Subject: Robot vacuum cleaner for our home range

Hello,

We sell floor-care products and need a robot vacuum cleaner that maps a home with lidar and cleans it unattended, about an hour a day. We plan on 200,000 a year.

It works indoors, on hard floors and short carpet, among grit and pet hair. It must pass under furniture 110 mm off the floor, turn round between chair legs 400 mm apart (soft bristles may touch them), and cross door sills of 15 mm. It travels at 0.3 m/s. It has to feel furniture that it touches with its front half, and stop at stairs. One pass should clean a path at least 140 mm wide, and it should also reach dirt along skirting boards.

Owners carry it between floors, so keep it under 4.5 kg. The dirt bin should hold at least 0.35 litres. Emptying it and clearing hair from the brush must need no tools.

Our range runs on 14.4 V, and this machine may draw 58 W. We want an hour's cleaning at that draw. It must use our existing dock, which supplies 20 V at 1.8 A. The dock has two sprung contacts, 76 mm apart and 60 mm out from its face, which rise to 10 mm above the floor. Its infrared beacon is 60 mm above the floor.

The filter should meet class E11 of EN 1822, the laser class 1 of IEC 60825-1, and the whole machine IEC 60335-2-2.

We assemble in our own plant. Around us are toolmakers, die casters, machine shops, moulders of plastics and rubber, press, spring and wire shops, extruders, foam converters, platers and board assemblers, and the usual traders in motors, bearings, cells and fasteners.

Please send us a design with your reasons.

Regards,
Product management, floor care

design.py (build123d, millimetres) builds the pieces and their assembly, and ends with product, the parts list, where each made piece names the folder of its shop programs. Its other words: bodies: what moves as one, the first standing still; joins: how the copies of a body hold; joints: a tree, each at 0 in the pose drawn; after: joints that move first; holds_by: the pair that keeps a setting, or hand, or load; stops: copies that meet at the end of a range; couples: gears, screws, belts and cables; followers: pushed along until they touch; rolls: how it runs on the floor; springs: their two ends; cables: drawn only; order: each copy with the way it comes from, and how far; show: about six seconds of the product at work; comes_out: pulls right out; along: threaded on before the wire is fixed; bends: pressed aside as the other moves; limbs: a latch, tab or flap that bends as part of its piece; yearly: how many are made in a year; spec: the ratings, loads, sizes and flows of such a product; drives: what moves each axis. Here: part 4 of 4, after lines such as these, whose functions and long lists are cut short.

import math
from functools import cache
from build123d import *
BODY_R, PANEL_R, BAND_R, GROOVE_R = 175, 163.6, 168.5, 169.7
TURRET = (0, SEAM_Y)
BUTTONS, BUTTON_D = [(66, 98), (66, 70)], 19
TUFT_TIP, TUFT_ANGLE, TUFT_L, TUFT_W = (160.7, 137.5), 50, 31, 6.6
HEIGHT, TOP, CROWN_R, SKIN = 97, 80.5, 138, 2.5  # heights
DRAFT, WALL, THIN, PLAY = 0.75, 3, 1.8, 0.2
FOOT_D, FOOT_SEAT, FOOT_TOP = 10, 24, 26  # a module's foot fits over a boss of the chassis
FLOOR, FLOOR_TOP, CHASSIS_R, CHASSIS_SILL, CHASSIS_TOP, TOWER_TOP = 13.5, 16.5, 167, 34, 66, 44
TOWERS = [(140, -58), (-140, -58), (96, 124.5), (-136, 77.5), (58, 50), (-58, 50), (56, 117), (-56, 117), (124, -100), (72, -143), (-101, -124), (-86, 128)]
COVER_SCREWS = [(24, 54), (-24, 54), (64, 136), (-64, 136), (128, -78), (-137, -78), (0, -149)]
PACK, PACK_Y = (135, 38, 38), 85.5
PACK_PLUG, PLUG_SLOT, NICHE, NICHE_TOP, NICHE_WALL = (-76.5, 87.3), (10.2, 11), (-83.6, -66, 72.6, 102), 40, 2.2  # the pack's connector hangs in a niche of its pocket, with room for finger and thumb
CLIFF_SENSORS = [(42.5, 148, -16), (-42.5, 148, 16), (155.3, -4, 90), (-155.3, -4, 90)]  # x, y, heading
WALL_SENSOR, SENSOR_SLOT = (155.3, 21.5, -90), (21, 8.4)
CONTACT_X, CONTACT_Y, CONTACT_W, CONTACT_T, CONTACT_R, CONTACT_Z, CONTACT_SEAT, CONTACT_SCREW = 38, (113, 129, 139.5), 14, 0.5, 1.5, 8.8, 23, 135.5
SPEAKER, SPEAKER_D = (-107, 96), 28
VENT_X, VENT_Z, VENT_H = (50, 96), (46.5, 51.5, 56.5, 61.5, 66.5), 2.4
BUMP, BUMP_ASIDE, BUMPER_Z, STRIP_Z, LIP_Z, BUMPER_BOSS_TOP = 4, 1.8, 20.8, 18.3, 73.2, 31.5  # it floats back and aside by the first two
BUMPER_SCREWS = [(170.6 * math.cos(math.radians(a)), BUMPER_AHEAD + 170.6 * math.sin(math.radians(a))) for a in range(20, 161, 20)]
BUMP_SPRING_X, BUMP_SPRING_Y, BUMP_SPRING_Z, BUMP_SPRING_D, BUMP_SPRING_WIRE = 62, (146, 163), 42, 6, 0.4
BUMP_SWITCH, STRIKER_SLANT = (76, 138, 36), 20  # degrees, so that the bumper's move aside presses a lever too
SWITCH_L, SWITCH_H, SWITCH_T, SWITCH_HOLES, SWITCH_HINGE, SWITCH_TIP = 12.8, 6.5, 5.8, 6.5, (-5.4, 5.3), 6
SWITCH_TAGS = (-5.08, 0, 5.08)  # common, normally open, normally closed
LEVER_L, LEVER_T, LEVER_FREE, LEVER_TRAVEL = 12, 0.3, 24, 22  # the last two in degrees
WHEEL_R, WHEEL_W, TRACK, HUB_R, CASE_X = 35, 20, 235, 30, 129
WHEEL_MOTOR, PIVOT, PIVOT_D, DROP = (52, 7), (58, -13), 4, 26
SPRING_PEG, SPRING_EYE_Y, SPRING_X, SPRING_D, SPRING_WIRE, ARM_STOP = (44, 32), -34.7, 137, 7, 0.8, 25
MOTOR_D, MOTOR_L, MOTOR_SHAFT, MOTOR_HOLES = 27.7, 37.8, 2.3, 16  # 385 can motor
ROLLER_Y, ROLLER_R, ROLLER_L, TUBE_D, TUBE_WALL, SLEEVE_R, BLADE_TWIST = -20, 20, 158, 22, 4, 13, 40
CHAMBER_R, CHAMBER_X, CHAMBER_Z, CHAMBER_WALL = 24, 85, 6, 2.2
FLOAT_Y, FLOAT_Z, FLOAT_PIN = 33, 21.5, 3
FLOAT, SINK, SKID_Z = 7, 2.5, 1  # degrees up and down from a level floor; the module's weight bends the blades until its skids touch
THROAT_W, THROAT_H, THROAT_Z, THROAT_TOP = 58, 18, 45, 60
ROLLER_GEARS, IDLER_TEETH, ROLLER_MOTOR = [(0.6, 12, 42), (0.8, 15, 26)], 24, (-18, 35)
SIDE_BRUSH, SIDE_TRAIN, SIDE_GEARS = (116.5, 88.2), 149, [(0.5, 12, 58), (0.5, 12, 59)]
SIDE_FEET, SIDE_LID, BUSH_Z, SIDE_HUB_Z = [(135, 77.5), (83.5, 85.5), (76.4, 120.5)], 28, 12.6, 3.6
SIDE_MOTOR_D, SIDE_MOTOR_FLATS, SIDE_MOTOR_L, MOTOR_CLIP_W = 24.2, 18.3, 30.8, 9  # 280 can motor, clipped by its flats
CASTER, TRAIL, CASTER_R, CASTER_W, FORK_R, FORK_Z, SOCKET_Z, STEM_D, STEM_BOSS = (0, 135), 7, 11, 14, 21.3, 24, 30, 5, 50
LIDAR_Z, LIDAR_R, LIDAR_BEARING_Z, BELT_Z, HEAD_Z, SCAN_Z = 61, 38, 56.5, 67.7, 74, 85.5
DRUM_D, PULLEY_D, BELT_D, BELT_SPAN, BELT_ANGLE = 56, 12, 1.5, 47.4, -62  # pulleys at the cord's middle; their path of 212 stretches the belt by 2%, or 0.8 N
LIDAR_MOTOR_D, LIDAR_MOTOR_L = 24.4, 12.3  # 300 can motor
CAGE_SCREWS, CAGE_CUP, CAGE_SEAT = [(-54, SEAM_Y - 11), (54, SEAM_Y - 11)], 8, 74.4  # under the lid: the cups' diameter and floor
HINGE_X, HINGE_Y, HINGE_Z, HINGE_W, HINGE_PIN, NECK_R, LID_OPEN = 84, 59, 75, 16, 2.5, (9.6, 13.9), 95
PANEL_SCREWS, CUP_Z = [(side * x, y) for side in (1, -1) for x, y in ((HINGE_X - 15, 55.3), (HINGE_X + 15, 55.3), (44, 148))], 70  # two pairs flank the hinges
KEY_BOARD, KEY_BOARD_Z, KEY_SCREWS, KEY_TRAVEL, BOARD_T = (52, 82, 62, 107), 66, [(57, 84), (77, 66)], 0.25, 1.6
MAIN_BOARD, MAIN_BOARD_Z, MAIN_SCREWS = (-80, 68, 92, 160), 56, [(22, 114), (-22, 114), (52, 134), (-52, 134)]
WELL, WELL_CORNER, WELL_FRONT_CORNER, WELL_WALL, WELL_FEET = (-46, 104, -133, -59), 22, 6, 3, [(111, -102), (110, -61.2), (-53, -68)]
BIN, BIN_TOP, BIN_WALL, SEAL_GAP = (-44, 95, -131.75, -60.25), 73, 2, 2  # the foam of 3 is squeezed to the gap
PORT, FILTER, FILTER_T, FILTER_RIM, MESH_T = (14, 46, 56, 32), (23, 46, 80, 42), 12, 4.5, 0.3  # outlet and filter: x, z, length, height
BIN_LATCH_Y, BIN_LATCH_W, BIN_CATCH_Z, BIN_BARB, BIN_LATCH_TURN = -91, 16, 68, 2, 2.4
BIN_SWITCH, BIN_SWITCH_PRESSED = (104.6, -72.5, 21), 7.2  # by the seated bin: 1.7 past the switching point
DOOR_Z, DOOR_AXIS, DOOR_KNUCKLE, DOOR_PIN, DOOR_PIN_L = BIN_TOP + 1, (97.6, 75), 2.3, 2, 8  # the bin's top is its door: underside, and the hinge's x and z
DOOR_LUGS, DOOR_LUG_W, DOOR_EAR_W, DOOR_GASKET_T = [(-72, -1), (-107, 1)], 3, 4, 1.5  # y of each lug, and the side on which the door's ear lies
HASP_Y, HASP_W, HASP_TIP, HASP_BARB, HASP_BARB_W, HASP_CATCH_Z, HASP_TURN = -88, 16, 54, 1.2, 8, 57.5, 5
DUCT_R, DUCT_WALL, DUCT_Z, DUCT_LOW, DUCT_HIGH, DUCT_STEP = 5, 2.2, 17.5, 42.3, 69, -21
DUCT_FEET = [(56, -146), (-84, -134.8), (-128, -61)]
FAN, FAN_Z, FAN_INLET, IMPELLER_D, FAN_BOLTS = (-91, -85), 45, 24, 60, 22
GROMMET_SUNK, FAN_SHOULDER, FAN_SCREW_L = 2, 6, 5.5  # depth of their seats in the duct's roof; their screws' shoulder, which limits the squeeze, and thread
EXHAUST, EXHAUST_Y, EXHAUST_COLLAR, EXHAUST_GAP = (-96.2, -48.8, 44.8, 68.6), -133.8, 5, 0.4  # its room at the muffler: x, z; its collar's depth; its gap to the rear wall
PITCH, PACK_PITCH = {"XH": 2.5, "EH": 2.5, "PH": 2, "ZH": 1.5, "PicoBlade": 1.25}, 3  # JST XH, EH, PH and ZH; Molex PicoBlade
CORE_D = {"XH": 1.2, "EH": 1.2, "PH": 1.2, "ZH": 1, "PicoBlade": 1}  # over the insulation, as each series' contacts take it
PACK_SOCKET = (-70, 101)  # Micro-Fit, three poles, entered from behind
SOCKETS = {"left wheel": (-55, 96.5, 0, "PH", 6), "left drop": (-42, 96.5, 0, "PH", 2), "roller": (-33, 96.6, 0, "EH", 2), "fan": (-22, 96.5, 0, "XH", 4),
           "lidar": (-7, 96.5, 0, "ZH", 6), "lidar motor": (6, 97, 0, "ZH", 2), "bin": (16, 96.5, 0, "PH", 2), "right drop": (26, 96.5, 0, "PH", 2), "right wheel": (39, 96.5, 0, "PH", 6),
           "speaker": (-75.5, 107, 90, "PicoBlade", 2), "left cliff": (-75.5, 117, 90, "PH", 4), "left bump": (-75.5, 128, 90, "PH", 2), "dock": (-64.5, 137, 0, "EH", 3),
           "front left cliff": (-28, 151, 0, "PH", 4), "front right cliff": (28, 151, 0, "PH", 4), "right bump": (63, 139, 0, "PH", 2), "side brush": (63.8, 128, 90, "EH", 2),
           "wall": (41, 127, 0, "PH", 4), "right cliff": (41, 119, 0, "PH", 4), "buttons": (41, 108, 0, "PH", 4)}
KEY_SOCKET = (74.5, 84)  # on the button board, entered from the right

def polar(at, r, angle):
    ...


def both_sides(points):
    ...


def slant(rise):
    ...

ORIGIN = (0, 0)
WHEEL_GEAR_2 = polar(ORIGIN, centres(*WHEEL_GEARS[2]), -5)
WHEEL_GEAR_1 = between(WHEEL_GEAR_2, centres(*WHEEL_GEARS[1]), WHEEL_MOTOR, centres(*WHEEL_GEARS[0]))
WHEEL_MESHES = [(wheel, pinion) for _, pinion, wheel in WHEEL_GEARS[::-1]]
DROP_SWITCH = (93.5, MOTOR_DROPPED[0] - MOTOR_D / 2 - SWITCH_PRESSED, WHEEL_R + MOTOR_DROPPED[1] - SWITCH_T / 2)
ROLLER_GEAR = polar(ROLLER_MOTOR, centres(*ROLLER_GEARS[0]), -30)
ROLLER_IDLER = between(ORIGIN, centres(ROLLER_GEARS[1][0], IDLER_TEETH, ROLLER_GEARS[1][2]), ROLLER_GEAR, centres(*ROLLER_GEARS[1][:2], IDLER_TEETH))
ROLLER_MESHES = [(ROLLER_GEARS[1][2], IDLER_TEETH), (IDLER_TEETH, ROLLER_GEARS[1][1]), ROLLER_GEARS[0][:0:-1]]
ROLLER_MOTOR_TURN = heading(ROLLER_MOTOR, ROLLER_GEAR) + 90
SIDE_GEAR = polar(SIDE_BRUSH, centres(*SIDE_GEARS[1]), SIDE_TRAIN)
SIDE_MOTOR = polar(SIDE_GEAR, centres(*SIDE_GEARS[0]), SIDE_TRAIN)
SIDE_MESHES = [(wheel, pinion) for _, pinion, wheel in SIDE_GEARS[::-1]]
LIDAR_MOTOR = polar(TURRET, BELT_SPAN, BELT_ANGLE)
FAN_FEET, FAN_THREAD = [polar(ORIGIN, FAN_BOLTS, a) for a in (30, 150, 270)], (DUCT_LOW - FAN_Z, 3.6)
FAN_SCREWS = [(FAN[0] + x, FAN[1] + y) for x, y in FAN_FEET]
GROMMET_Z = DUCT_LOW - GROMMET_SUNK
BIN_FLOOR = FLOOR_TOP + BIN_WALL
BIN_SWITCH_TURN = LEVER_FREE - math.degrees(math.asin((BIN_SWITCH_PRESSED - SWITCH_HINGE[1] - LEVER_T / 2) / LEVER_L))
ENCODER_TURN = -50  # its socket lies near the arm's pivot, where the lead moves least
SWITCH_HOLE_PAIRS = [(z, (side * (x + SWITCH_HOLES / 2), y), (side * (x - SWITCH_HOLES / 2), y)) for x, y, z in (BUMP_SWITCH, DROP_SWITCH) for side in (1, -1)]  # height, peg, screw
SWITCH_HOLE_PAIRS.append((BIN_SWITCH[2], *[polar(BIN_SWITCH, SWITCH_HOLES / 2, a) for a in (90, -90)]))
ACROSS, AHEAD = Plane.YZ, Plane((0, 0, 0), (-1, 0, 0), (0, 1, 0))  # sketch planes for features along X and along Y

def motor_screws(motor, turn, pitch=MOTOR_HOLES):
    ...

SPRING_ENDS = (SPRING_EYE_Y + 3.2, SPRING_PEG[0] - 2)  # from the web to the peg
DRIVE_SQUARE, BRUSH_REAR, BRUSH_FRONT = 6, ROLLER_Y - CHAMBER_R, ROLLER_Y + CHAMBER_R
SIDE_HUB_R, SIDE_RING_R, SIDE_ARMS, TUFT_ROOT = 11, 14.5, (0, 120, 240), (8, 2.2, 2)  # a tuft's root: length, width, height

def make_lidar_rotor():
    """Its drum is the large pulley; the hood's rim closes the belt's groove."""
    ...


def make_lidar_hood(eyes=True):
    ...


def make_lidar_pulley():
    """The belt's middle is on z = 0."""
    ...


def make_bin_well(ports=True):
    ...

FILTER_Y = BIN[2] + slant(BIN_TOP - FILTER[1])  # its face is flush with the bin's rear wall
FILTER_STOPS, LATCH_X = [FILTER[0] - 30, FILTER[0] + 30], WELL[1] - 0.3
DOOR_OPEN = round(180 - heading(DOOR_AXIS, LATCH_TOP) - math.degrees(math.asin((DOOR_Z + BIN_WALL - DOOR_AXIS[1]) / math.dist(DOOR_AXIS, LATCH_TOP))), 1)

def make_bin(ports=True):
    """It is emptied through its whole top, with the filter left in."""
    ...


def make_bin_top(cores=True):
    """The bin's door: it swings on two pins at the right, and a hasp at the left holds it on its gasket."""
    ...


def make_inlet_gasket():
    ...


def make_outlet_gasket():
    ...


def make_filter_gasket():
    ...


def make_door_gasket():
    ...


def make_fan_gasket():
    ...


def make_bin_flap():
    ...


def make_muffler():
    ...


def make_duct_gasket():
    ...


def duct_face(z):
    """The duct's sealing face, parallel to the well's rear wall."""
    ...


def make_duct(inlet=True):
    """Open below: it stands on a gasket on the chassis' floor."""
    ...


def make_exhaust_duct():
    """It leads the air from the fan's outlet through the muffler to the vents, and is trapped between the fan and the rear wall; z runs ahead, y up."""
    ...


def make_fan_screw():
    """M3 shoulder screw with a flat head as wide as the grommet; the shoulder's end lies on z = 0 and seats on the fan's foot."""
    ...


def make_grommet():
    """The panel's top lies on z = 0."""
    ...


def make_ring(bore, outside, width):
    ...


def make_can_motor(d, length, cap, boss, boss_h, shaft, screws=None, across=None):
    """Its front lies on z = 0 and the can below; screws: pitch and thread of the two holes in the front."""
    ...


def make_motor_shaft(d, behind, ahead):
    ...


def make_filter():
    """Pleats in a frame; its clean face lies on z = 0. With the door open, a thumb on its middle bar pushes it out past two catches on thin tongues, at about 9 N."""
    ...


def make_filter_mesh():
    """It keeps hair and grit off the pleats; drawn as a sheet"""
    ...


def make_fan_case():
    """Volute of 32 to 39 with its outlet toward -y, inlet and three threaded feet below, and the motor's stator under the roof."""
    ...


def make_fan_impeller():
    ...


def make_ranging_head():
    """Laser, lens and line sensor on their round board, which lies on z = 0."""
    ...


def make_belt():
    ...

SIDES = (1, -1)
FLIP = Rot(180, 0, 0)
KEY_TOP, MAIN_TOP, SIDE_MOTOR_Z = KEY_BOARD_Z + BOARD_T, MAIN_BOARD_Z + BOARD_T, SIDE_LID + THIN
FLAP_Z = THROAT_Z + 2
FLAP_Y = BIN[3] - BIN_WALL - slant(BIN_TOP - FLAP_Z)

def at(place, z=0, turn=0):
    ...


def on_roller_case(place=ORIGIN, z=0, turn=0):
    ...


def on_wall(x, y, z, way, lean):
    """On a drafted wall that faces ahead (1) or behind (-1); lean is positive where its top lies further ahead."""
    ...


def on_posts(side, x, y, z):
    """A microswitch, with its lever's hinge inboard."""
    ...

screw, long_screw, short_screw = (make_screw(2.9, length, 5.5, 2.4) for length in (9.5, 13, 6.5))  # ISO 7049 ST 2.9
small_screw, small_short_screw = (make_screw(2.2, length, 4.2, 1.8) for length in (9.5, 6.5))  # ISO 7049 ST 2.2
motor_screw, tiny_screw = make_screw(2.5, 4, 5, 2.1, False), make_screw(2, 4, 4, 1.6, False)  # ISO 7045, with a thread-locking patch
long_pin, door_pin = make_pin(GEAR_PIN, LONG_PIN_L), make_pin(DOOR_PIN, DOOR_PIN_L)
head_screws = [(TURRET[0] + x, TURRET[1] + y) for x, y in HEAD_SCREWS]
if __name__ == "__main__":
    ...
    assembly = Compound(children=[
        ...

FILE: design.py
        at(TURRET, BELT_Z - 6.9) * make_ring(6, 20, 4),  # Coupler rotor-1
        at(TURRET) * make_lidar_rotor(),  # Lidar rotor-1
        at(TURRET, HEAD_Z) * make_ranging_head(),  # Ranging head-1
        *[at(p, HEAD_Z + BOARD_T + 1.6) * small_screw for p in head_screws],  # Head screw
        at(TURRET) * make_lidar_hood(),  # Lidar hood-1
        at(LIDAR_MOTOR, LIDAR_Z, BELT_ANGLE + 90) * make_can_motor(LIDAR_MOTOR_D, LIDAR_MOTOR_L, 2.5, 6, 1.2, 2, (17, 2)),  # Lidar motor-1
        at(LIDAR_MOTOR, LIDAR_Z) * make_motor_shaft(2, LIDAR_MOTOR_L, 8),  # Lidar motor shaft-1
        *[at(p, LIDAR_Z + 2) * tiny_screw for p in motor_screws(LIDAR_MOTOR, BELT_ANGLE + 90, 17)],  # Lidar motor screw
        at(LIDAR_MOTOR, BELT_Z) * make_lidar_pulley(),  # Lidar pulley-1
        at(TURRET, BELT_Z, BELT_ANGLE) * make_belt(),  # Lidar belt-1
        Location() * make_bin_well(),  # Bin well-1
        *[at(p, FOOT_TOP) * screw for p in WELL_FEET],  # Well screw
        Location() * make_bin(),  # Bin-1
        Location() * make_bin_top(),  # Bin top-1
        Pos(0, 0, DOOR_Z - DOOR_GASKET_T) * make_door_gasket(),  # Door gasket-1
        *[on_wall(DOOR_AXIS[0], y - way * DOOR_LUG_W / 2, DOOR_AXIS[1], way, 0) * door_pin for y, way in DOOR_LUGS],  # Door pin
        on_wall(FILTER[0], FILTER_Y, FILTER[1], 1, -DRAFT) * make_filter(),  # Filter-1
        on_wall(FILTER[0], FILTER_Y, FILTER[1], 1, -DRAFT) * make_filter_mesh(),  # Filter mesh-1
        on_wall(0, FLAP_Y, FLAP_Z, -1, DRAFT) * make_bin_flap(),  # Bin flap-1
        on_wall(0, WELL[3] + slant(THROAT_Z - FLOOR_TOP), THROAT_Z, -1, DRAFT) * make_inlet_gasket(),  # Inlet gasket-1
        on_wall(FILTER[0], WELL[2] - slant(FILTER[1] - FLOOR_TOP), FILTER[1], 1, -DRAFT) * make_filter_gasket(),  # Filter gasket-1
        on_wall(PORT[0], duct_face(PORT[1]), PORT[1], 1, DRAFT) * make_outlet_gasket(),  # Outlet gasket-1
        Pos(0, 0, FLOOR_TOP) * make_duct_gasket(),  # Duct gasket-1
        Location() * make_duct(),  # Duct-1
        *[at(p, FOOT_TOP) * screw for p in DUCT_FEET],  # Duct screw
        at(FAN, DUCT_LOW) * make_fan_gasket(),  # Fan gasket-1
        at(FAN, FAN_Z) * make_fan_case(),  # Fan case-1
        at(FAN, FAN_Z) * make_fan_impeller(),  # Fan impeller-1
        *[at(p, GROMMET_Z) * make_grommet() for p in FAN_SCREWS],  # Fan grommet
        *[at(p, DUCT_LOW) * FLIP * make_fan_screw() for p in FAN_SCREWS],  # Fan screw
        AHEAD.location * make_exhaust_duct(),  # Exhaust duct-1
        on_wall(sum(EXHAUST[:2]) / 2, EXHAUST_Y, sum(EXHAUST[2:]) / 2, -1, 0) * make_muffler(),  # Muffler-1
    ])


# The product
X, Y, Z = [1, 0, 0], [0, 1, 0], [0, 0, 1]
UP, DOWN = Z, [0, 0, -1]
BLACK, GREY, WHITE = "#2b2b2d plastic", "#4a4b4e plastic", "white plastic"
POM, NYLON, FILLED = "acetal (POM)", "PA6", "PA6-GF30"


def made(material, finish, *names, **words):
    return {name: {"folder": name.lower().replace(" ", "_"), "material": material, "finish": finish, **words} for name in names}


def bought(what, *names, **words):
    return {name: {"bought": what, **words} for name in names}


def tapped(d, pitch, places, depth, mouth=0):
    return [{"male": False, "d": d, "pitch": pitch, "from": [x, y, mouth], "to": [x, y, depth]} for x, y in places]


def copies(name, count, first=1):
    return [f"{name}-{k}" for k in range(first, first + count)]


def ones(*names, n=1):
    return [f"{name}-{n}" for name in names]


def put(names, way=None, travel=30, **words):
    return {"put": [names] if isinstance(names, str) else names, **({"from": way, "travel": travel} if way else {}), **words}


def hinge(name, on, point, axis, **words):
    return {"name": name, "type": "hinge", "on": on, "moves": name, "at": list(point), "axis": axis, **words}


def mesh(follows, drive, counts, follower, driver):
    return {"follows": follows, "drive": drive, "ratio": -counts[0] / counts[1], "between": [follower, driver]}


def wheel_module(side):
    """Bodies, joints and the order of assembly of one wheel module."""
    n, name, out, inward = (3 - side) // 2, "right" if side > 0 else "left", [side, 0, 0], [-side, 0, 0]
    arm, lid, cover = (f"{name.title()} {piece}-1" for piece in ("arm", "arm lid", "wheel cover"))
    c = lambda piece: f"{piece}-{n}"
    screws, fixing, pins = copies("Arm screw", 3, 3 * n - 2), copies("Wheel motor screw", 2, 2 * n - 1), ones("Wheel gear pin", "Second gear pin", n=n)
    spot = lambda place, x=CASE_X + 7: [side * x, place[0], WHEEL_R + place[1]]
    return {
        "bodies": {f"{name} arm": [arm, lid, *screws, *fixing, *pins, *ones("Wheel motor", "Encoder board", "Wheel bearing outer", n=n)],
                   f"{name} wheel": ones("Wheel hub", "Tyre", "Axle gear", "Wheel screw", "Wheel bearing inner", n=n),
                   f"{name} second gear": [c("Second wheel gear")], f"{name} first gear": [c("First wheel gear")],
                   f"{name} rotor": ones("Wheel motor shaft", "Wheel pinion", "Encoder disc", n=n),
                   f"{name} drop lever": [c("Drop switch lever")], f"{name} bump lever": [c("Bumper switch lever")]},
        "joins": [[c("Wheel bearing outer"), arm, "press"], [c("Wheel bearing inner"), c("Axle gear"), "press"], [c("Wheel pinion"), c("Wheel motor shaft"), "press"], [c("Tyre"), c("Wheel hub"), "overmould"],
                  [c("Pivot pin"), cover, "press"], *[[pin, arm, "press"] for pin in pins]],
        "joints": [hinge(f"{name} arm", "frame", spot(PIVOT), X, range=[0, DROP], lifted=True), hinge(f"{name} wheel", f"{name} arm", spot(ORIGIN, TRACK / 2), X),
                   hinge(f"{name} second gear", f"{name} arm", spot(WHEEL_GEAR_2), X), hinge(f"{name} first gear", f"{name} arm", spot(WHEEL_GEAR_1), X), hinge(f"{name} rotor", f"{name} arm", spot(WHEEL_MOTOR), X),
                   *[hinge(f"{name} {kind} lever", "frame", (side * (x + SWITCH_HINGE[0]), y + SWITCH_HINGE[1], z + SWITCH_T / 2), [0, 0, -side], range=[0, LEVER_TRAVEL]) for kind, (x, y, z) in (("drop", DROP_SWITCH), ("bump", BUMP_SWITCH))]],
        "stops": [{"joint": f"{name} arm", "at": 0, "between": [arm, cover]}, {"joint": f"{name} arm", "at": DROP, "between": [arm, "Chassis-1"]}],
        "couples": [mesh(f"{name} second gear", f"{name} wheel", WHEEL_MESHES[0], c("Second wheel gear"), c("Axle gear")),
                    mesh(f"{name} first gear", f"{name} second gear", WHEEL_MESHES[1], c("First wheel gear"), c("Second wheel gear")),
                    mesh(f"{name} rotor", f"{name} first gear", WHEEL_MESHES[2], c("Wheel pinion"), c("First wheel gear"))],
        "followers": [{"joint": f"{name} drop lever", "between": [c("Drop switch lever"), c("Wheel motor")], "toward": -1}, {"joint": f"{name} bump lever", "between": [c("Bumper switch lever"), "Bumper-1"], "toward": -1}],
        "springs": [{"copy": c("Wheel spring"), "from": ["frame", spot((SPRING_ENDS[0], SPRING_PEG[1]), SPRING_X)], "to": [f"{name} arm", spot((SPRING_ENDS[1], SPRING_PEG[1]), SPRING_X)]},
                    {"copy": c("Bumper spring"), "from": ["frame", [side * BUMP_SPRING_X, BUMP_SPRING_Y[0], BUMP_SPRING_Z]], "to": ["bumper", [side * BUMP_SPRING_X, BUMP_SPRING_Y[1], BUMP_SPRING_Z]]}],
        "drives": [{"joint": f"{name} wheel", "by": ones("Wheel motor", "Wheel motor shaft", n=n), "rated": 0.38, "peak": 0.6, "speed": 490}],  # 0.008 N m x 67.8 x 0.7; the driver limits the peak
        "order": [{"group": f"{name} wheel", "steps": [put(c("Wheel hub")), put(c("Tyre"), out)]},  # the tyre is moulded round the hub, not pushed on
                  {"group": f"{name} module", "steps": [
                      put(arm), put(ones("Wheel bearing inner", "Wheel bearing outer", n=n), inward), put(ones("Wheel motor", "Wheel motor shaft", "Encoder board", "Encoder disc", n=n), inward, 40), put(fixing, out),
                      put(c("Wheel pinion"), out), put(pins, out), put(c("Axle gear"), out, 40), put(c("First wheel gear"), out), put(c("Second wheel gear"), out), put(lid, out), put(screws, out),
                      put(f"@{name} wheel", inward, 60), put(c("Wheel screw"), inward), put(c("Wheel spring"), UP), put(cover, UP, 70), put(c("Pivot pin"), out, 80)]}],
    }


def cables(d, colours, points, first=UP, row=X, pitch=PITCH["PH"], plugs=1, tags=()):
    """Cores side by side, one for each colour, through points on the frame or (body, x, y, z). They fan out to the row of pins in a plug; with tags they part at the last point, each to its own terminal."""
    stations = [p if isinstance(p[0], str) else ("frame", *p) for p in points]
    spots = [Vector(p[1:]) for p in stations]
    ways = [way.normalized() for way in (Vector(first), *[(b - a).normalized() + (c - b).normalized() for a, b, c in zip(spots, spots[1:], spots[2:])], spots[-1] - spots[-2])]
    steps = [pitch, *[d + 0.1] * (len(spots) - 2), pitch if plugs == 2 else d + 0.1]
    sides = [Vector(row)]
    for way in ways:  # the cores lie beside each other without twisting; from plug to plug they lie flat
        flat = plugs == 2 and abs(way.Z) < 0.99
        sides.append((way.cross(Vector(Z)) if flat else sides[-1] - way * sides[-1].dot(way)).normalized())
    rounded = lambda vector: [round(v, 2) for v in vector]
    cores = [{"d": d, "finish": f"{colour} rubber", "through": [[p[0], rounded(spot + side * (k - (len(colours) - 1) / 2) * step), rounded(way)] for p, spot, way, side, step in zip(stations, spots, ways, sides[1:], steps)]}
             for k, colour in enumerate(colours)]
    for core, tag in zip(cores, tags):
        chord = (tag - Vector(core["through"][-1][1])).normalized()
        core["through"].append([stations[-1][0], rounded(tag), rounded(chord * 2 * chord.dot(ways[-1]) - ways[-1])])
    return cores


def motor_tags(place, d, length):
    return [(place * Pos(side * d / 3, 0, -length - 2.3)).position for side in SIDES]


def switch_tags(place):
    """Common and normally open."""
    return [(place * Pos(x, -4.8, SWITCH_T / 2)).position for x in SWITCH_TAGS[:2]]


def lead(socket, *points, colour="grey", ribbon=(), plugs=1, tags=()):
    """From a socket of the main board to its terminal: a twin lead for two poles, a ribbon or a sleeved cable for more."""
    x, y, turn, series, poles = SOCKETS[socket]
    points, cores = ((x, y, MAIN_TOP + 5), *points), ribbon or (colour, "black")
    if len(cores) == poles:
        return cables(CORE_D[series], cores, points, row=Y if turn else X, pitch=PITCH[series], plugs=plugs, tags=tags)
    return cables(3.2 if poles > 4 else 3, (colour,), points)


def wheel_loop(side):
    arm, (y, z) = "right arm" if side > 0 else "left arm", polar(WHEEL_MOTOR, 11.4, ENCODER_TURN)
    return [(side * 89, 87, 44), (arm, side * 88.4, 79, 34), (arm, side * 87.7, 68, 30), (arm, side * 86, y, WHEEL_R + z)]


RIGHT, LEFT = wheel_module(1), wheel_module(-1)
both = lambda key: RIGHT[key] + LEFT[key]
on_roller = lambda place: (-CHAMBER_X - 7, ROLLER_Y - place[0], ROLLER_R + place[1])
MOTOR_385, WHEEL_MOTOR_385 = "brushed DC motor 385, 12 V, 9500 rpm, knurled shaft", "brushed DC motor 385 with Hall encoder, 12 V, 9500 rpm, knurled shaft"
MOTOR_280, MOTOR_300 = "brushed DC motor 280, 12 V, 9500 rpm, knurled shaft", "brushed DC motor 300, 6 V, 5000 rpm, knurled shaft"
MICROSWITCH, TACT = "long-stroke subminiature microswitch with lever, 13 x 6, sliding contact, 3 mm overtravel, 0.1 A", "tactile switch 6 x 6 x 5, surface mount, 1.6 N"
FILTER_ELEMENT = "pleated E11 filter element 80 x 42 x 12 with a mesh pre-filter, in a PP frame"
BLOWER, COUPLER = "brushless fan motor with impeller, volute and driver, 14.4 V 30 W, 30000 rpm", "inductive power and optical data coupler with angle encoder, 5 V"
CAN, PIN = {"material": "steel", "finish": "zinc steel"}, {"material": "steel", "finish": "steel"}
MOTOR_THREADS = tapped(2.5, 0.45, both_sides([(MOTOR_HOLES / 2, 0)]), -3)
WEST = [-1, 0, 0]
BIN_OUT = {"lid": LID_OPEN, "bin": 70}

product = {
    "name": "Robot vacuum cleaner with lidar",
    "yearly": 200000,
    "pieces": {
        **made("PC-ABS", BLACK, "Chassis", "Bottom cover", "Upper shell", "Turret cage", "Lidar base", "Lidar rotor", "Lidar hood", "Front panel", "Lid", "Hinge arm"),
        **made("PC-ABS", GREY, "Roller gearcase", "Roller gearcase lid"),
        **made("ABS", BLACK, "Bumper", "Bumper strip", "Right wheel cover", "Left wheel cover", "Brush frame", "Bin well", "Duct", "Exhaust duct",
               "Side gearcase", "Side gearcase lid", "Side brush hub"),
        **made("ABS", GREY, "Wheel hub", "Brush guard", "Roller tube", "Drive plug", "Idle plug"),
        **made("ABS", "clear", "Bin", "Bin top"),  # the clear grade is MABS
        **made("PC", "#333335 plastic", "Button", "Status window"),
        **made("PC", "#140d12 plastic", "Dock window", "Wall window"),
        **made("acrylic", "#35d07a plastic", "Green light guide", folder="light_guide"),
        **made("acrylic", "#3f8fe0 plastic", "Blue light guide", folder="light_guide"),
        **made(FILLED, GREY, "Right arm", "Right arm lid", "Left arm", "Left arm lid"),
        **made(POM, WHITE, "First wheel gear", "Axle gear", "Roller pinion", "Roller idler", "Side pinion", "Side output gear", "End cap", "Lidar pulley"),
        **made(NYLON, "#e6dcc0 plastic", "Wheel pinion", "Second wheel gear", "Roller gear", "Socket gear", "Side gear"),
        **made(NYLON, BLACK, "Caster fork", "Caster wheel"),
        **made("TPE", "black rubber", "Tyre", "Side brush arms"),
        **made("rubber EPDM", "#d9481f rubber", "Roller sleeve"),
        **made("rubber EPDM", "black rubber", "Scraper", "Bin flap"),
        **made("silicone", "black rubber", "Bellows"),
        **made("foam", "dark grey foam", "Inlet gasket", "Filter gasket", "Outlet gasket", "Duct gasket", "Fan gasket", "Door gasket", "Muffler"),  # closed-cell gaskets, an open-cell muffler
        **made("aluminium 5052-H32", "#38383b anodised aluminium", "Trim disc"),
        **made("phosphor bronze", "nickel", "Charging contact"),
        **made("cold-heading steel C10C", "zinc steel", "Caster stem", "Caster axle"),
        **made("spring steel", "steel", "Wheel spring", "Bumper spring"),
        **made("FR4", "green", "Main board", "Button board"),
        **bought("TAPPING 2.9x9.5", "Cover screw", "Panel screw", "Main board screw", "Wheel cover screw", "Wheel screw", "Lidar screw", "Well screw", "Duct screw"),
        **bought("TAPPING 2.9x13", "Shell screw", "Side gearcase screw"),
        **bought("TAPPING 2.9x6.5", "Contact screw"),
        **bought("TAPPING 2.2x9.5", "Strip screw", "Arm screw", "Gearcase screw", "Gearcase lid screw", "Side brush screw", "Head screw"),
        **bought("TAPPING 2.2x6.5", "Turret screw", "Button board screw"),
        **bought("TAPPING 1.8x10", "Switch screw"),
        **bought("ISO7045 M2.5x4", "Wheel motor screw", "Roller motor screw"),
        **bought("ISO7045 M2x4", "Lidar motor screw"),
        **bought("headed shoulder screw M3, shoulder 4 x 6, cross recess, with a thread-locking patch", "Fan screw", **CAN, grams=1.6,
                 threads=[{"male": True, "d": 3, "pitch": 0.5, "from": [0, 0, 0], "to": [0, 0, -FAN_SCREW_L]}]),
        **bought("damping grommet 4 x 8, 30 Shore A, for a 6 mm hole in a 2 mm panel", "Fan grommet", material="silicone", finish="black rubber", grams=0.22),
        **bought("knurled pin 2 x 14, knurled at one end", "Wheel gear pin", "Roller gear pin", "Side gear pin", **PIN, grams=0.35),
        **bought("knurled pin 2 x 18, knurled at one end", "Second gear pin", **PIN, grams=0.45),
        **bought("knurled pin 2 x 8, knurled at one end", "Door pin", **PIN, grams=0.2),
        **bought("ISO2338 2.5x22", "Hinge pin"),
        **bought("ISO2338 3x8", "Float pin"),
        **bought("ISO2338 4x70", "Pivot pin"),
        **bought("DIN6799 4", "Caster clip"),
        **bought("MAGNET 6x2", "Magnet"),
        **bought("BEARING 688", "Wheel bearing inner", "Wheel bearing outer"),
        **bought("BEARING 684", "Roller bearing inner", "Roller bearing outer"),
        **bought("sealed ball bearing 6701-2RS, 12 x 18 x 4", "Drive bearing inner", "Drive bearing outer", **PIN, grams=1.5),
        **bought("shielded ball bearing MR85ZZ, 5 x 8 x 2.5", "Stub bearing inner", "Stub bearing outer", **PIN, grams=0.2),
        **bought("BEARING 6805", "Lidar bearing inner", "Lidar bearing outer"),
        **bought("sintered bronze bush 6 x 10 x 6", "Side bush", material="sintered bronze", finish="bronze", grams=2),
        **bought(WHEEL_MOTOR_385, "Wheel motor", **CAN, grams=74, threads=MOTOR_THREADS),
        **bought(WHEEL_MOTOR_385, "Wheel motor shaft", material="steel", finish="steel", grams=1.8),
        **bought(WHEEL_MOTOR_385, "Encoder board", material="FR4", finish="green", grams=1.5),
        **bought(WHEEL_MOTOR_385, "Encoder disc", material="ferrite", finish="dark grey", grams=1.5),
        **bought(MOTOR_385, "Roller motor", **CAN, grams=74, threads=MOTOR_THREADS),
        **bought(MOTOR_385, "Roller motor shaft", material="steel", finish="steel", grams=1.6),
        **bought(MOTOR_280, "Side motor", **CAN, grams=41),
        **bought(MOTOR_280, "Side motor shaft", material="steel", finish="steel", grams=1),
        **bought(MOTOR_300, "Lidar motor", **CAN, grams=21, threads=tapped(2, 0.4, both_sides([(8.5, 0)]), -3)),
        **bought(MOTOR_300, "Lidar motor shaft", material="steel", finish="steel", grams=0.5),
        **bought(BLOWER, "Fan case", material="PBT-GF30", finish="#e8e4d8 plastic", grams=120, threads=tapped(3, 0.5, FAN_FEET, *FAN_THREAD[::-1])),
        **bought(BLOWER, "Fan impeller", material="PBT-GF30", finish=GREY, grams=35),
        **bought("round drive belt 1.5 mm, endless, 208 long", "Lidar belt", material="polyurethane", finish="green", grams=0.45, flexible=True),
        **bought("laser triangulation ranging head, class 1, 5 V 1 W", "Ranging head", material="PC", finish="black plastic", grams=30),
        **bought(COUPLER, "Coupler stator", "Coupler rotor", material="copper", finish="copper", grams=5),
        **bought("lithium-ion pack 4S2P 18650, 14.4 V 5.2 Ah, with protection, balancing and thermistor", "Battery", material="PVC", finish="#2f62c4 plastic", grams=420),
        **bought("Micro-Fit 3.0 panel-mount connector pair with terminals, 3 poles, 8.5 A", "Battery connector", material="pa6", finish="black plastic", grams=2),  # two halves, drawn as one
        **bought(MICROSWITCH, "Bumper switch", "Drop switch", "Bin switch", material="pbt", finish="black plastic", grams=0.5),
        **bought(MICROSWITCH, "Bumper switch lever", "Drop switch lever", "Bin switch lever", material="stainless steel 301", finish="stainless steel", grams=0.1),
        **bought(TACT, "Tact switch", material="pa6", finish="black plastic", grams=0.25),
        **bought(TACT, "Tact plunger", material="pom", finish="grey plastic", grams=0.03),
        **bought("infrared cliff sensor module, 3.3 V", "Cliff sensor", material="PC", finish="#140d12 plastic", grams=4),
        **bought("infrared wall distance sensor module, 3.3 V", "Wall sensor", material="PC", finish="#140d12 plastic", grams=7),
        **bought("infrared receiver module, side-looking, 3.3 V, for the frequency of the dock's beacon", "Dock receiver", material="PC", finish="#140d12 plastic", grams=0.3),
        **bought("mylar loudspeaker 28 mm, 8 ohm 0.5 W", "Speaker", **CAN, grams=5.5),
        **bought(FILTER_ELEMENT, "Filter", material="PP", finish="white", grams=14),
        **bought(FILTER_ELEMENT, "Filter mesh", material="PP", finish="grey", grams=0.3),
        **bought("row of 14 nylon bristle tufts with wire staples", "Bristle row", material="nylon bristles", finish="black", grams=3),
        **bought("nylon bristle tuft", "Tuft", material="nylon bristles", finish="#2b2b2d plastic", grams=0.2, flexible=True),
    },
    "bodies": {
        "frame": ["Chassis-1"], **RIGHT["bodies"], **LEFT["bodies"],
        "bumper": [*ones("Bumper", "Dock window", "Wall window", "Bumper strip"), *copies("Strip screw", len(BUMPER_SCREWS)), *copies("Bumper spring", 2)],
        "lid": ["Lid-1", "Magnet-1", *copies("Hinge arm", 2)],
        "power button": ["Button-1", "Tact plunger-1"], "home button": ["Button-2", "Tact plunger-2"],
        "bin": [*ones("Bin", "Filter", "Filter mesh", "Bin flap"), *copies("Door pin", 2)], "bin door": ones("Bin top", "Door gasket"), "bin lever": ["Bin switch lever-1"],
        "caster swivel": ones("Caster fork", "Caster stem", "Caster clip", "Caster axle"), "caster wheel": ["Caster wheel-1"],
        "brush float": [*ones("Brush frame", "Brush guard", "Scraper", "Roller gearcase", "Roller gearcase lid", "Roller motor", "End cap", "Roller bearing outer", "Drive bearing outer", "Stub bearing outer"),
                        *[c for name in ("Float pin", "Gearcase screw", "Gearcase lid screw", "Roller motor screw", "Roller gear pin") for c in copies(name, 2)]],
        "roller": [*ones("Roller tube", "Roller sleeve", "Drive plug", "Idle plug", "Roller bearing inner", "Socket gear", "Drive bearing inner", "Stub bearing inner"), *copies("Bristle row", 2)],
        "roller idler": ["Roller idler-1"], "roller gear": ["Roller gear-1"], "roller rotor": ones("Roller motor shaft", "Roller pinion"),
        "side brush": [*ones("Side output gear", "Side brush hub", "Side brush arms", "Side brush screw"), *copies("Tuft", 3)], "side gear": ["Side gear-1"], "side rotor": ones("Side motor shaft", "Side pinion"),
        "lidar": [*ones("Lidar rotor", "Lidar hood", "Ranging head", "Lidar bearing inner", "Coupler rotor"), *copies("Head screw", 3)], "lidar rotor": ones("Lidar motor shaft", "Lidar pulley"),
        "fan": ["Fan impeller-1"],
    },
    "joins": [
        *both("joins"),
        *[[c, "Chassis-1", "snap"] for c in (*copies("Cliff sensor", 4), "Wall sensor-1", "Battery connector-1")], *[[c, "Chassis-1", "glue"] for c in ones("Speaker", "Duct gasket")],
        *[[c, "Lid-1", "weld"] for c in copies("Hinge arm", 2)], ["Magnet-1", "Lid-1", "glue"], ["Magnet-2", "Upper shell-1", "glue"],
        ["Trim disc-1", "Turret cage-1", "glue"], *[[c, "Button board-1", "solder"] for c in copies("Tact switch", 2)], ["Dock receiver-1", "Main board-1", "solder"], *[[c, "Bumper-1", "glue"] for c in ones("Dock window", "Wall window")],
        *[[c, "Bumper-1", "press"] for c in copies("Bumper spring", 2)],
        ["Caster stem-1", "Caster fork-1", "press"], ["Caster axle-1", "Caster fork-1", "snap"], ["Caster clip-1", "Caster stem-1", "snap"],
        *[[c, "Brush frame-1", "press"] for c in copies("Float pin", 2)], ["Brush guard-1", "Brush frame-1", "snap"], ["Scraper-1", "Brush guard-1", "glue"],
        ["Bellows-1", "Bin well-1", "snap"], ["Side motor-1", "Side gearcase lid-1", "snap"],
        *[[c, "Roller gearcase-1", "press"] for c in copies("Roller gear pin", 2)], ["Roller pinion-1", "Roller motor shaft-1", "press"],
        ["Roller sleeve-1", "Roller tube-1", "press"], *[[c, "Roller tube-1", "glue"] for c in ones("Drive plug", "Idle plug")], *[[c, "Roller tube-1", "press"] for c in copies("Bristle row", 2)],
        ["Roller bearing inner-1", "Idle plug-1", "press"], ["Roller bearing outer-1", "End cap-1", "press"],
        *[[c, "Socket gear-1", "press"] for c in ones("Drive bearing inner", "Stub bearing inner")], ["Drive bearing outer-1", "Roller gearcase-1", "press"], ["Stub bearing outer-1", "Roller gearcase lid-1", "press"],
        ["Side bush-1", "Side gearcase-1", "press"], ["Side gear pin-1", "Side gearcase-1", "press"], ["Side pinion-1", "Side motor shaft-1", "press"],
        *[["Side brush arms-1", c, "overmould"] for c in ("Side brush hub-1", *copies("Tuft", 3))],
        ["Lidar bearing outer-1", "Lidar base-1", "glue"], ["Lidar bearing inner-1", "Lidar rotor-1", "glue"], ["Lidar pulley-1", "Lidar motor shaft-1", "press"],
        ["Coupler stator-1", "Lidar base-1", "glue"], ["Coupler rotor-1", "Lidar rotor-1", "glue"],
        *[[c, "Bin-1", "press"] for c in copies("Door pin", 2)], ["Door gasket-1", "Bin top-1", "glue"], ["Filter-1", "Bin-1", "snap"], ["Bin flap-1", "Bin-1", "glue"], *[[c, "Bin well-1", "glue"] for c in ones("Inlet gasket", "Filter gasket")],
        *[[c, "Duct-1", "glue"] for c in ones("Outlet gasket", "Fan gasket")], *[[c, "Duct-1", "snap"] for c in copies("Fan grommet", 3)], ["Muffler-1", "Exhaust duct-1", "press"],
    ],
    "joints": [
        *both("joints"),
        {"name": "bumper", "type": "slide", "on": "frame", "moves": "bumper", "at": [0, BODY_R, BUMP_SPRING_Z], "axis": [0, -1, 0], "range": [0, BUMP]},  # it also floats aside and yaws, so that an oblique knock works that side's switch first
        hinge("lid", "frame", (0, HINGE_Y, HINGE_Z), WEST, range=[0, LID_OPEN], holds_by="hand"),  # magnets hold it shut, its weight past centre holds it open
        *[{"name": name, "type": "slide", "on": "frame", "moves": name, "at": [*p, TOP], "axis": DOWN, "range": [0, KEY_TRAVEL]} for name, p in zip(("power button", "home button"), BUTTONS)],
        {"name": "bin", "type": "slide", "on": "frame", "moves": "bin", "at": [FILTER[0], BIN_LATCH_Y, THROAT_Z], "axis": UP, "range": [0, BIN_OUT["bin"]], "comes_out": True, "holds_by": "hand",
         "after": {"lid": LID_OPEN, "bin latch": BIN_LATCH_TURN}},  # its latch holds it seated, the hand only once it is lifted
        hinge("bin lever", "frame", (BIN_SWITCH[0] - SWITCH_HINGE[1], BIN_SWITCH[1] + SWITCH_HINGE[0], BIN_SWITCH[2] + SWITCH_T / 2), DOWN, range=[-BIN_SWITCH_TURN, LEVER_TRAVEL - BIN_SWITCH_TURN]),
        hinge("bin door", "bin", (DOOR_AXIS[0], HASP_Y, DOOR_AXIS[1]), Y, range=[0, DOOR_OPEN], holds_by=["door hasp", "Bin-1"], after={**BIN_OUT, "door hasp": HASP_TURN}),
        hinge("caster swivel", "frame", (*CASTER, SOCKET_Z), Z), hinge("caster wheel", "caster swivel", (0, CASTER[1] - TRAIL, CASTER_R), X),
        hinge("brush float", "frame", (0, FLOAT_Y, FLOAT_Z), WEST, range=[-SINK, FLOAT], lifted=True),  # on a floor it rides on its roller
        hinge("roller", "brush float", (0, ROLLER_Y, ROLLER_R), WEST), hinge("roller idler", "brush float", on_roller(ROLLER_IDLER), WEST),
        hinge("roller gear", "brush float", on_roller(ROLLER_GEAR), WEST), hinge("roller rotor", "brush float", on_roller(ROLLER_MOTOR), WEST),
        hinge("side brush", "frame", (*SIDE_BRUSH, FLOOR), Z), hinge("side gear", "frame", (*SIDE_GEAR, FOOT_SEAT), Z), hinge("side rotor", "frame", (*SIDE_MOTOR, SIDE_LID), Z),
        hinge("lidar", "frame", (*TURRET, LIDAR_Z), Z), hinge("lidar rotor", "frame", (*LIDAR_MOTOR, LIDAR_Z), Z), hinge("fan", "frame", (*FAN, FAN_Z + 18), DOWN),
    ],
    "limbs": [
        {"name": "bin latch", "of": "Bin-1", "box": [[BIN[1] + 1, BIN_LATCH_Y - BIN_LATCH_W / 2 - 1, BIN_FLOOR + 2], [LATCH_X + 3, BIN_LATCH_Y + BIN_LATCH_W / 2 + 1, TOP]], "at": [LATCH_X - 2, BIN_LATCH_Y, BIN_FLOOR + 2], "axis": [0, -1, 0], "range": [0, BIN_LATCH_TURN]},
        {"name": "door hasp", "of": "Bin top-1", "box": [[BIN[0] - 3, HASP_Y - HASP_W, HASP_TIP - 1], [BIN[0], HASP_Y + HASP_W, DOOR_Z - 0.5]], "at": [BIN[0] - 1, HASP_Y, DOOR_Z - 0.5], "axis": Y, "range": [0, HASP_TURN], "after": BIN_OUT},
        {"name": "bin flap", "of": "Bin flap-1", "box": [[-THROAT_W, -THROAT_H, -1], [THROAT_W, 9.5, 1]], "at": [0, FLAP_Y - 0.25, FLAP_Z + 9.5], "axis": WEST, "range": [0, 60]},
    ],
    "stops": [
        *both("stops"),
        {"joint": "bumper", "at": 0, "between": ["Bumper strip-1", "Chassis-1"]}, {"joint": "bumper", "at": BUMP, "between": ["Bumper strip-1", "Chassis-1"]},
        {"joint": "lid", "at": 0, "between": ["Lid-1", "Upper shell-1"]}, {"joint": "lid", "at": LID_OPEN, "between": ["Hinge arm-1", "Front panel-1"]},
        {"joint": "brush float", "at": -SINK, "between": ["Brush frame-1", "Chassis-1"]}, {"joint": "brush float", "at": FLOAT, "between": ["Brush frame-1", "Upper shell-1"]},
        {"joint": "bin", "at": 0, "between": ["Bin-1", "Chassis-1"]}, {"joint": "bin door", "at": DOOR_OPEN, "between": ["Bin top-1", "bin latch"]},
    ],
    "couples": [
        *both("couples"),
        mesh("roller idler", "roller", ROLLER_MESHES[0], "Roller idler-1", "Socket gear-1"), mesh("roller gear", "roller idler", ROLLER_MESHES[1], "Roller gear-1", "Roller idler-1"),
        mesh("roller rotor", "roller gear", ROLLER_MESHES[2], "Roller pinion-1", "Roller gear-1"),
        mesh("side gear", "side brush", SIDE_MESHES[0], "Side gear-1", "Side output gear-1"), mesh("side rotor", "side gear", SIDE_MESHES[1], "Side pinion-1", "Side gear-1"),
        {"follows": "lidar rotor", "drive": "lidar", "between": ["Lidar pulley-1", "Lidar rotor-1"], "belt": "Lidar belt-1"},
    ],
    "bends": [["Bellows-1", "Brush frame-1"],  # its front collar is buttoned into the frame and goes with it
              *[[c, piece] for c in copies("Tuft", 3) for piece in ("Right arm-1", "Right arm lid-1", "Tyre-1")]],  # a dropped wheel presses the stopped bristles aside
    "followers": [*both("followers"), {"joint": "bin lever", "between": ["Bin switch lever-1", "Bin-1"], "toward": -1}],
    "springs": both("springs"),
    "rolls": {"along": Y, "wheels": [["right wheel", "Tyre-1"], ["left wheel", "Tyre-2"], ["caster wheel", "Caster wheel-1"]]},
    "drives": [
        *both("drives"),
        {"joint": "roller", "by": ones("Roller motor", "Roller motor shaft"), "rated": 0.04, "peak": 0.1, "speed": 7800},
        {"joint": "side brush", "by": ones("Side motor", "Side motor shaft"), "rated": 0.04, "peak": 0.12, "speed": 1500},
        {"joint": "lidar", "by": ones("Lidar motor", "Lidar motor shaft"), "rated": 0.0025, "peak": 0.01, "speed": 1800},
        {"joint": "fan", "by": ones("Fan case", "Fan impeller"), "rated": 0.007, "peak": 0.009, "speed": 180000},
    ],

    # Rails: VBAT 14.4 V, 6 A from the pack through fuse F1 and the power switch Q5, which the power key turns on and the controller U1 holds; VDOCK 20 V, 1.8 A from the contacts
    # to the charger U4; +5V 2 A from the buck U2, which VBAT or VDOCK feeds through a diode, so that the dock revives a flat pack; +3V3 0.8 A from U3. The navigation computer A1 runs on +5V.
    # Wheel motors: bridges U5, U6 (3.6 A, limited to 1.2), with their encoders on the same leads, "left wheel" and "right wheel".
    # Roller, side brush and lidar motors: switches Q1, Q2, Q3, leads "roller", "side brush", "lidar motor". A jam shows at the roller's shunt (cut off at 1.8 A),
    # trips the side brush's resettable fuse F2, or stops the lidar's index. Fan: its own driver, lead "fan" (VBAT, PWM, speed) on a 3 A plug.
    # Ranging head: +5V through switch Q7, and serial to A1, by lead "lidar" to the coupler, and by three cores from its rotor. Cliff and wall sensors, bumper, drop and bin switches, buttons: inputs of U1, by the leads of their names. Dock receiver: an input of U1, on the board itself.
    # Speaker: amplifier U7, lead "speaker". There is no stop button: either button, a dropped wheel or the watchdog turns all drivers off.
    "cables": [
        # the lead from the board to the pack's connector leaves its plug straight, and turns in a loop
        *cables(2, ("black", "white", "red"), [*[(PACK_SOCKET[0], MAIN_BOARD[2] + y, MAIN_TOP + 2.5) for y in (2, -8)], (-70, 77, 66), (-68, 65, 69), (-69, 59, 60), (-75, 63, 54), (-79, 79, 58), (-79, 84, 55),
                                               (*PACK_PLUG, NICHE_TOP + 7)], [0, -1, 0], pitch=PACK_PITCH),
        # the pack's lead is long enough to be plugged in with the pack out of its pocket, and then folds into the niche
        *cables(2, ("black", "white", "red"), [(*PACK_PLUG, NICHE_TOP - 14), (-77.5, 84.5, 18.5), (-79.5, 77.5, 18.5), (-80, 75, 26), (-78, 76.5, 33), (-73.5, 78, 33.5), (-PACK[0] / 2, 79, 31)], DOWN, pitch=PACK_PITCH),
        # each wheel's lead hangs in a free loop, and is plugged in near the arm's pivot
        *lead("left wheel", (-62, 91, 69), (-76, 89, 66.5), (-87, 88, 56), *wheel_loop(-1), colour="black"),
        *lead("right wheel", (44, 91, 68), (51, 88, 61), (72, 87, 59), (85, 87, 55), *wheel_loop(1), colour="black"),
        *lead("left drop", (-44, 90, 68), (-48, 80, 60), (-62, 62, 57), (-69, 34, 44), (-81, 21, 41), (-85, 19, 40), colour="yellow", tags=switch_tags(on_posts(-1, *DROP_SWITCH))),
        *lead("right drop", (32, 91, 68), (44, 82, 59), (64, 62, 57), (69, 34, 44), (82, 23, 42), (85, 21, 41), colour="yellow", tags=switch_tags(on_posts(1, *DROP_SWITCH))),
        *lead("roller", (-37, 90, 68), (-44, 76, 67), (-50, 58, 63), (-51, 30, 58), ("brush float", -43, 14, 59), ("brush float", -42, 10, 58), colour="red",
              tags=motor_tags(on_roller_case(ROLLER_MOTOR, 0, ROLLER_MOTOR_TURN), MOTOR_D, MOTOR_L)),
        *lead("fan", (-29, 92, 69), (-58, 84, 69.5), (-84, 82, 66), (-112, 87, 58), (-138, 88, 56), (-152, 72, 56), (-156, 30, 56), (-157, -20, 56), (-152, -52, 58), (-140, -74, 66), (-124, -84, 67), (FAN[0] - 21, FAN[1], 66.5),
              ribbon=("red", "black", "blue", "yellow")),
        *lead("lidar", (-13, 93, 68), (-20, 90, 62), (-23, 83, 56.5), (-23, 65, 56), (-19, 54, 49), (-6, 51, 46), (*TURRET, 51), (*TURRET, LIDAR_BEARING_Z)),
        *lead("lidar motor", (12, 93, 68), (20, 90, 62), (24, 82, 56.5), (28, 62, 55.5), (32, 34, 48), (30, 18, 45), colour="red", tags=motor_tags(at(LIDAR_MOTOR, LIDAR_Z, BELT_ANGLE + 90), LIDAR_MOTOR_D, LIDAR_MOTOR_L)),
        *lead("bin", (22, 92, 70), (37, 89, 66), (48, 74, 60), (52, 40, 56), (70, 8, 56), (96, -24, 50), (102, -48, 44), (116, -62, 38), (114, -67, 33), colour="yellow", tags=switch_tags(at(BIN_SWITCH, BIN_SWITCH[2], 90))),
        *lead("speaker", (-81, 106, 67), (-90, 103, 58), (-100, 100, 36), (-104, 98, 28), (SPEAKER[0] + 3, SPEAKER[1], FLOOR_TOP + 6), colour="red"),
        *lead("left cliff", (-82, 116, 67), (-106, 112, 54), (-134, 92, 50), (-150, 75, 50), (-157, 44, 44), (-156, 14, 38), (*CLIFF_SENSORS[3][:2], FLOOR_TOP + 10)),
        *lead("left bump", (-81, 132, 67), (-84, 135, 58), (-79, 132, 46), colour="yellow", tags=switch_tags(on_posts(-1, *BUMP_SWITCH))),
        *lead("right bump", (68, 139, 67), (74, 137, 58), (74, 136, 54), colour="yellow", tags=switch_tags(on_posts(1, *BUMP_SWITCH))),
        *[core for colour, k, more in (("red", -1, [(-41, 138, 32), (-42, 136, CONTACT_SEAT + CONTACT_T)]), ("black", 1, [(-20, 146, 40), (20, 146, 40), (38, 139, 34), (42, 136, CONTACT_SEAT + CONTACT_T)]))
          for core in cables(1.4, [colour], [(SOCKETS["dock"][0] + k * PITCH["EH"], SOCKETS["dock"][1], MAIN_TOP + 5), (k - 65, 141, 68), (k - 62, 150, 63), (k - 54, 148 + k / 2, 50), (k - 46, 143 + k / 2, 44), *more])],
        *[core for s, name in ((1, "right"), (-1, "left")) for core in lead(f"front {name} cliff", (s * 28, 156, 67.5), (s * 28, 161, 60), (s * 33, 157, 48), (s * 41, 150, 36), (s * CLIFF_SENSORS[0][0], CLIFF_SENSORS[0][1], FLOOR_TOP + 10))],
        *lead("side brush", (68, 127, 68), (77, 126, 67), colour="red", tags=motor_tags(at(SIDE_MOTOR, SIDE_MOTOR_Z, SIDE_TRAIN + 90) * FLIP, SIDE_MOTOR_D, SIDE_MOTOR_L)),
        *lead("wall", (48, 127, 68), (68, 132, 70), (82, 126, 60), (93.6, 118.9, 54), (112, 107, 54), (134, 92, 56), (150, 75, 56), (156, 46, 56), (*WALL_SENSOR[:2], FLOOR_TOP + 30)),
        *lead("right cliff", (47, 123, 69), (64, 124, 70.5), (84, 120, 68), (97, 115, 66), (112, 106, 61), (133, 90, 61), (150, 73, 61), (157, 44, 61), (157, 14, 54), (155.3, -1, 38), (*CLIFF_SENSORS[2][:2], FLOOR_TOP + 10)),
        *lead("buttons", (41.3, 108.5, 66.3), (44.5, 109.5, 69.3), (53, 107.5, 70.3), (66, 109.5, 70.5), (81, 108.5, 70.5), (91, 98, 70.5), (90.5, 88, 70.3), (85, KEY_SOCKET[1], KEY_TOP + 2.5), (KEY_SOCKET[0] + 4.5, KEY_SOCKET[1], KEY_TOP + 2.5),
              ribbon=("red", "yellow", "white", "black"), plugs=2),
        *cables(0.8, ("red", "white", "black"), [("lidar", TURRET[0], TURRET[1] + 3.3, z) for z in (BELT_Z - 2.9, HEAD_Z)], pitch=0.9),
    ],
    "order": [
        *both("order"),
        {"group": "roller", "steps": [put("Roller tube-1"), put("Roller sleeve-1", X, 170), put("Bristle row-1", UP), put("Bristle row-2", DOWN), put("Drive plug-1", WEST), put("Idle plug-1", X),
                                      put(ones("Roller bearing inner", "Roller bearing outer"), X), put("End cap-1", X)]},
        {"group": "guard", "steps": [put("Brush guard-1"), put("Scraper-1", DOWN)]},
        {"group": "roller lid", "steps": [put("Roller gearcase lid-1"), put(ones("Stub bearing inner", "Stub bearing outer"), X)]},
        {"group": "roller drive", "steps": [put("Roller gearcase-1"), put(ones("Drive bearing inner", "Drive bearing outer"), WEST), put(ones("Roller motor", "Roller motor shaft"), X, 50), put(copies("Roller motor screw", 2), WEST), put("Roller pinion-1", WEST),
                                            put(copies("Roller gear pin", 2), WEST), put("Roller gear-1", WEST), put("Socket gear-1", WEST), put("Roller idler-1", WEST), put("@roller lid", WEST),
                                            put(copies("Gearcase lid screw", 2), WEST)]},
        {"group": "brush module", "steps": [put("Brush frame-1"), put("Float pin-1", X), put("Float pin-2", WEST), put("@roller", DOWN, 50), put("@roller drive", WEST, 60), put(copies("Gearcase screw", 2), WEST),
                                            put("@guard", DOWN)]},
        {"group": "side motor", "steps": [put("Side gearcase lid-1"), put(ones("Side motor", "Side motor shaft"), UP, 50), put("Side pinion-1", DOWN)]},
        {"group": "side drive", "steps": [put("Side gearcase-1"), put("Side bush-1", DOWN), put("Side gear pin-1", UP), put("Side output gear-1", UP), put("Side gear-1", UP), put("@side motor", UP)]},
        {"group": "side brush", "steps": [put("Side brush hub-1"), put("Side brush arms-1", DOWN),  # the arms are moulded round hub and tufts, not pushed on
                                          *[put(f"Tuft-{k}", [*polar(ORIGIN, 1, TUFT_ANGLE + turn), 0]) for k, turn in enumerate(SIDE_ARMS, 1)]]},
        {"group": "lidar rotor", "steps": [put("Lidar rotor-1"), put("Coupler rotor-1", DOWN), put("Ranging head-1", UP)]},
        {"group": "lidar", "steps": [put("Lidar base-1"), put("Coupler stator-1", UP), put(ones("Lidar bearing inner", "Lidar bearing outer"), UP), put(ones("Lidar motor", "Lidar motor shaft"), DOWN),
                                     put(copies("Lidar motor screw", 2), UP), put("Lidar pulley-1", UP), put("@lidar rotor", UP), put("Lidar belt-1", in_place="wound"),  # stretched over the pulleys' rims
                                     put("Lidar hood-1", UP), put(copies("Head screw", 3), UP)]},
        {"group": "caster wheel", "steps": [put("Caster wheel-1"), put("Caster axle-1", X)]},
        {"group": "caster", "steps": [put("Caster fork-1"), put("Caster stem-1", DOWN, 40), put("@caster wheel", DOWN)]},
        {"group": "exhaust", "steps": [put("Exhaust duct-1"), put("Muffler-1", [0, -1, 0], 40)]},
        {"group": "door", "steps": [put("Bin top-1"), put("Door gasket-1", DOWN)]},
        {"group": "fan unit", "steps": [put("Duct-1"), put(copies("Fan grommet", 3), UP), put("Fan gasket-1", UP), put(ones("Fan case", "Fan impeller"), UP), put(copies("Fan screw", 3), DOWN, 40), put("Outlet gasket-1", Y, 10)]},
        {"group": "bin", "steps": [put("Bin-1"), put("Bin flap-1", path=[[0, -4, 0], [0, 0, 50]]), put(ones("Filter", "Filter mesh"), [0, -1, 0]), put("@door", UP), put("Door pin-1", Y), put("Door pin-2", [0, -1, 0])]},
        {"group": "well", "steps": [put("Bin well-1"), put("Bellows-1", Y), put("Inlet gasket-1", path=[[0, -10, 0], [0, 0, 50]]), put("Filter gasket-1", path=[[0, 10, 0], [0, 0, 60]])]},
        {"group": "air path", "steps": [put("@brush module"), put("@well", [0, -1, 0])]},
        {"group": "lid", "steps": [put("Lid-1"), put(copies("Hinge arm", 2), DOWN), put("Magnet-1", DOWN), put(copies("Hinge pin", 2), X)]},
        {"group": "main board", "steps": [put("Main board-1"), put("Dock receiver-1", UP)]},
        {"group": "button board", "steps": [put("Button board-1"), put(ones("Tact switch", "Tact plunger"), UP), put(ones("Tact switch", "Tact plunger", n=2), UP)]},
        {"group": "turret", "steps": [put("Turret cage-1"), put("Trim disc-1", UP)]},
        {"group": "top", "steps": [put("Upper shell-1"), put("Magnet-2", DOWN, 60), put("@button board", DOWN, 60), put(copies("Button board screw", 2), DOWN, 60), put(copies("Button", 2), UP),
                                   put(ones("Green light guide", "Blue light guide"), UP), put("Status window-1", UP), put("@turret", UP), put(copies("Turret screw", len(CAGE_SCREWS)), UP), put("@lid", UP, 40),
                                   put("Front panel-1", UP), put(copies("Panel screw", len(PANEL_SCREWS)), DOWN, 60)]},
        {"group": "bumper", "steps": [put("Bumper-1"), put("Dock window-1", Y), put("Wall window-1", X), put(copies("Bumper spring", 2), [0, -1, 0])]},
        put("Chassis-1"), put([*copies("Cliff sensor", 4), *ones("Wall sensor", "Speaker", "Battery connector", "Duct gasket"), *copies("Charging contact", 2)], UP, 60), put(copies("Contact screw", 2), UP, 60),
        *[put(ones(f"{kind} switch", f"{kind} switch lever", n=n), UP) for kind, n in (("Drop", 1), ("Drop", 2), ("Bumper", 1), ("Bumper", 2), ("Bin", 1))], put(copies("Switch screw", len(SWITCH_HOLE_PAIRS)), UP, 50),
        put("@caster", DOWN, 50), put("Caster clip-1", path=[[-8, 0, 0], [0, 0, 30]]), put("@air path", UP, 70), put(copies("Well screw", 3), UP, 60), put("@right module", UP, 80), put("@left module", UP, 80), put(copies("Wheel cover screw", 6), UP, 60),
        put("@side drive", UP, 60), put(copies("Side gearcase screw", 3), UP, 60), put("@fan unit", UP, 70), put(copies("Duct screw", 3), UP, 60),
        put("@exhaust", path=[[0, -EXHAUST_COLLAR - 1, 0], [0, 0, 40]]), put("@main board", UP), put(copies("Main board screw", 4), UP), put("@lidar", UP, 40), put(copies("Lidar screw", 4), UP, 40),
        put("@bin", UP, 70), put("@top", UP, 90), put(copies("Shell screw", len(TOWERS)), DOWN, 60), put("@bumper", Y, 200), put("Bumper strip-1", DOWN), put(copies("Strip screw", len(BUMPER_SCREWS)), DOWN),
        put("Battery-1", DOWN, 60), put("Bottom cover-1", DOWN), put(copies("Cover screw", len(COVER_SCREWS)), DOWN), put("@side brush", DOWN), put("Side brush screw-1", DOWN),
    ],
    "show": [
        {"move": {"power button": KEY_TRAVEL}, "light": True, "seconds": 0.3},
        {"move": {"power button": 0, "roll": 200, "lidar": 1080, "side brush": 720, "roller": 1440, "fan": 3600}, "seconds": 2.4, "steady": True},
        {"move": {"bumper": BUMP, "roll": 204, "lidar": 1215, "side brush": 810, "roller": 1620, "fan": 4050}, "seconds": 0.3, "steady": True},
        {"move": {"bumper": 0, "roll": 120, "lidar": 1800, "side brush": 1200, "roller": 2400, "fan": 6000, "brush float": FLOAT / 2, "caster swivel": 180}, "seconds": 1.3, "steady": True},
        {"move": {"lid": LID_OPEN, "brush float": 0}, "seconds": 1},
        {"move": {"bin latch": BIN_LATCH_TURN}, "seconds": 0.2},
        {"move": {"bin": BIN_OUT["bin"]}, "seconds": 0.7},
        {"move": {"bin latch": 0, "door hasp": HASP_TURN}, "seconds": 0.2},
        {"move": {"bin door": 100}, "seconds": 0.7},
    ],
    "spec": {
        "size": [350, 356, HEIGHT], "volts": 14.4, "watts": 58,
        "grams": 3800,
        "flows": [  # from the brush to the filter, and from the filter through the fan to the exhaust
            {"of": "air", "in": [0, BRUSH_REAR + 4, CHAMBER_Z + 4], "out": [FILTER[0], FILTER_Y + 2 * FILTER_T, THROAT_Z], "open": {"bin flap": 60}, "shut": {"bin flap": 0}},
            {"of": "air", "in": [PORT[0] + 7, FILTER_Y - SEAL_GAP / 2, PORT[1]], "out": [-sum(VENT_X) / 2, -157.5, VENT_Z[2]]},
        ],
    },
}
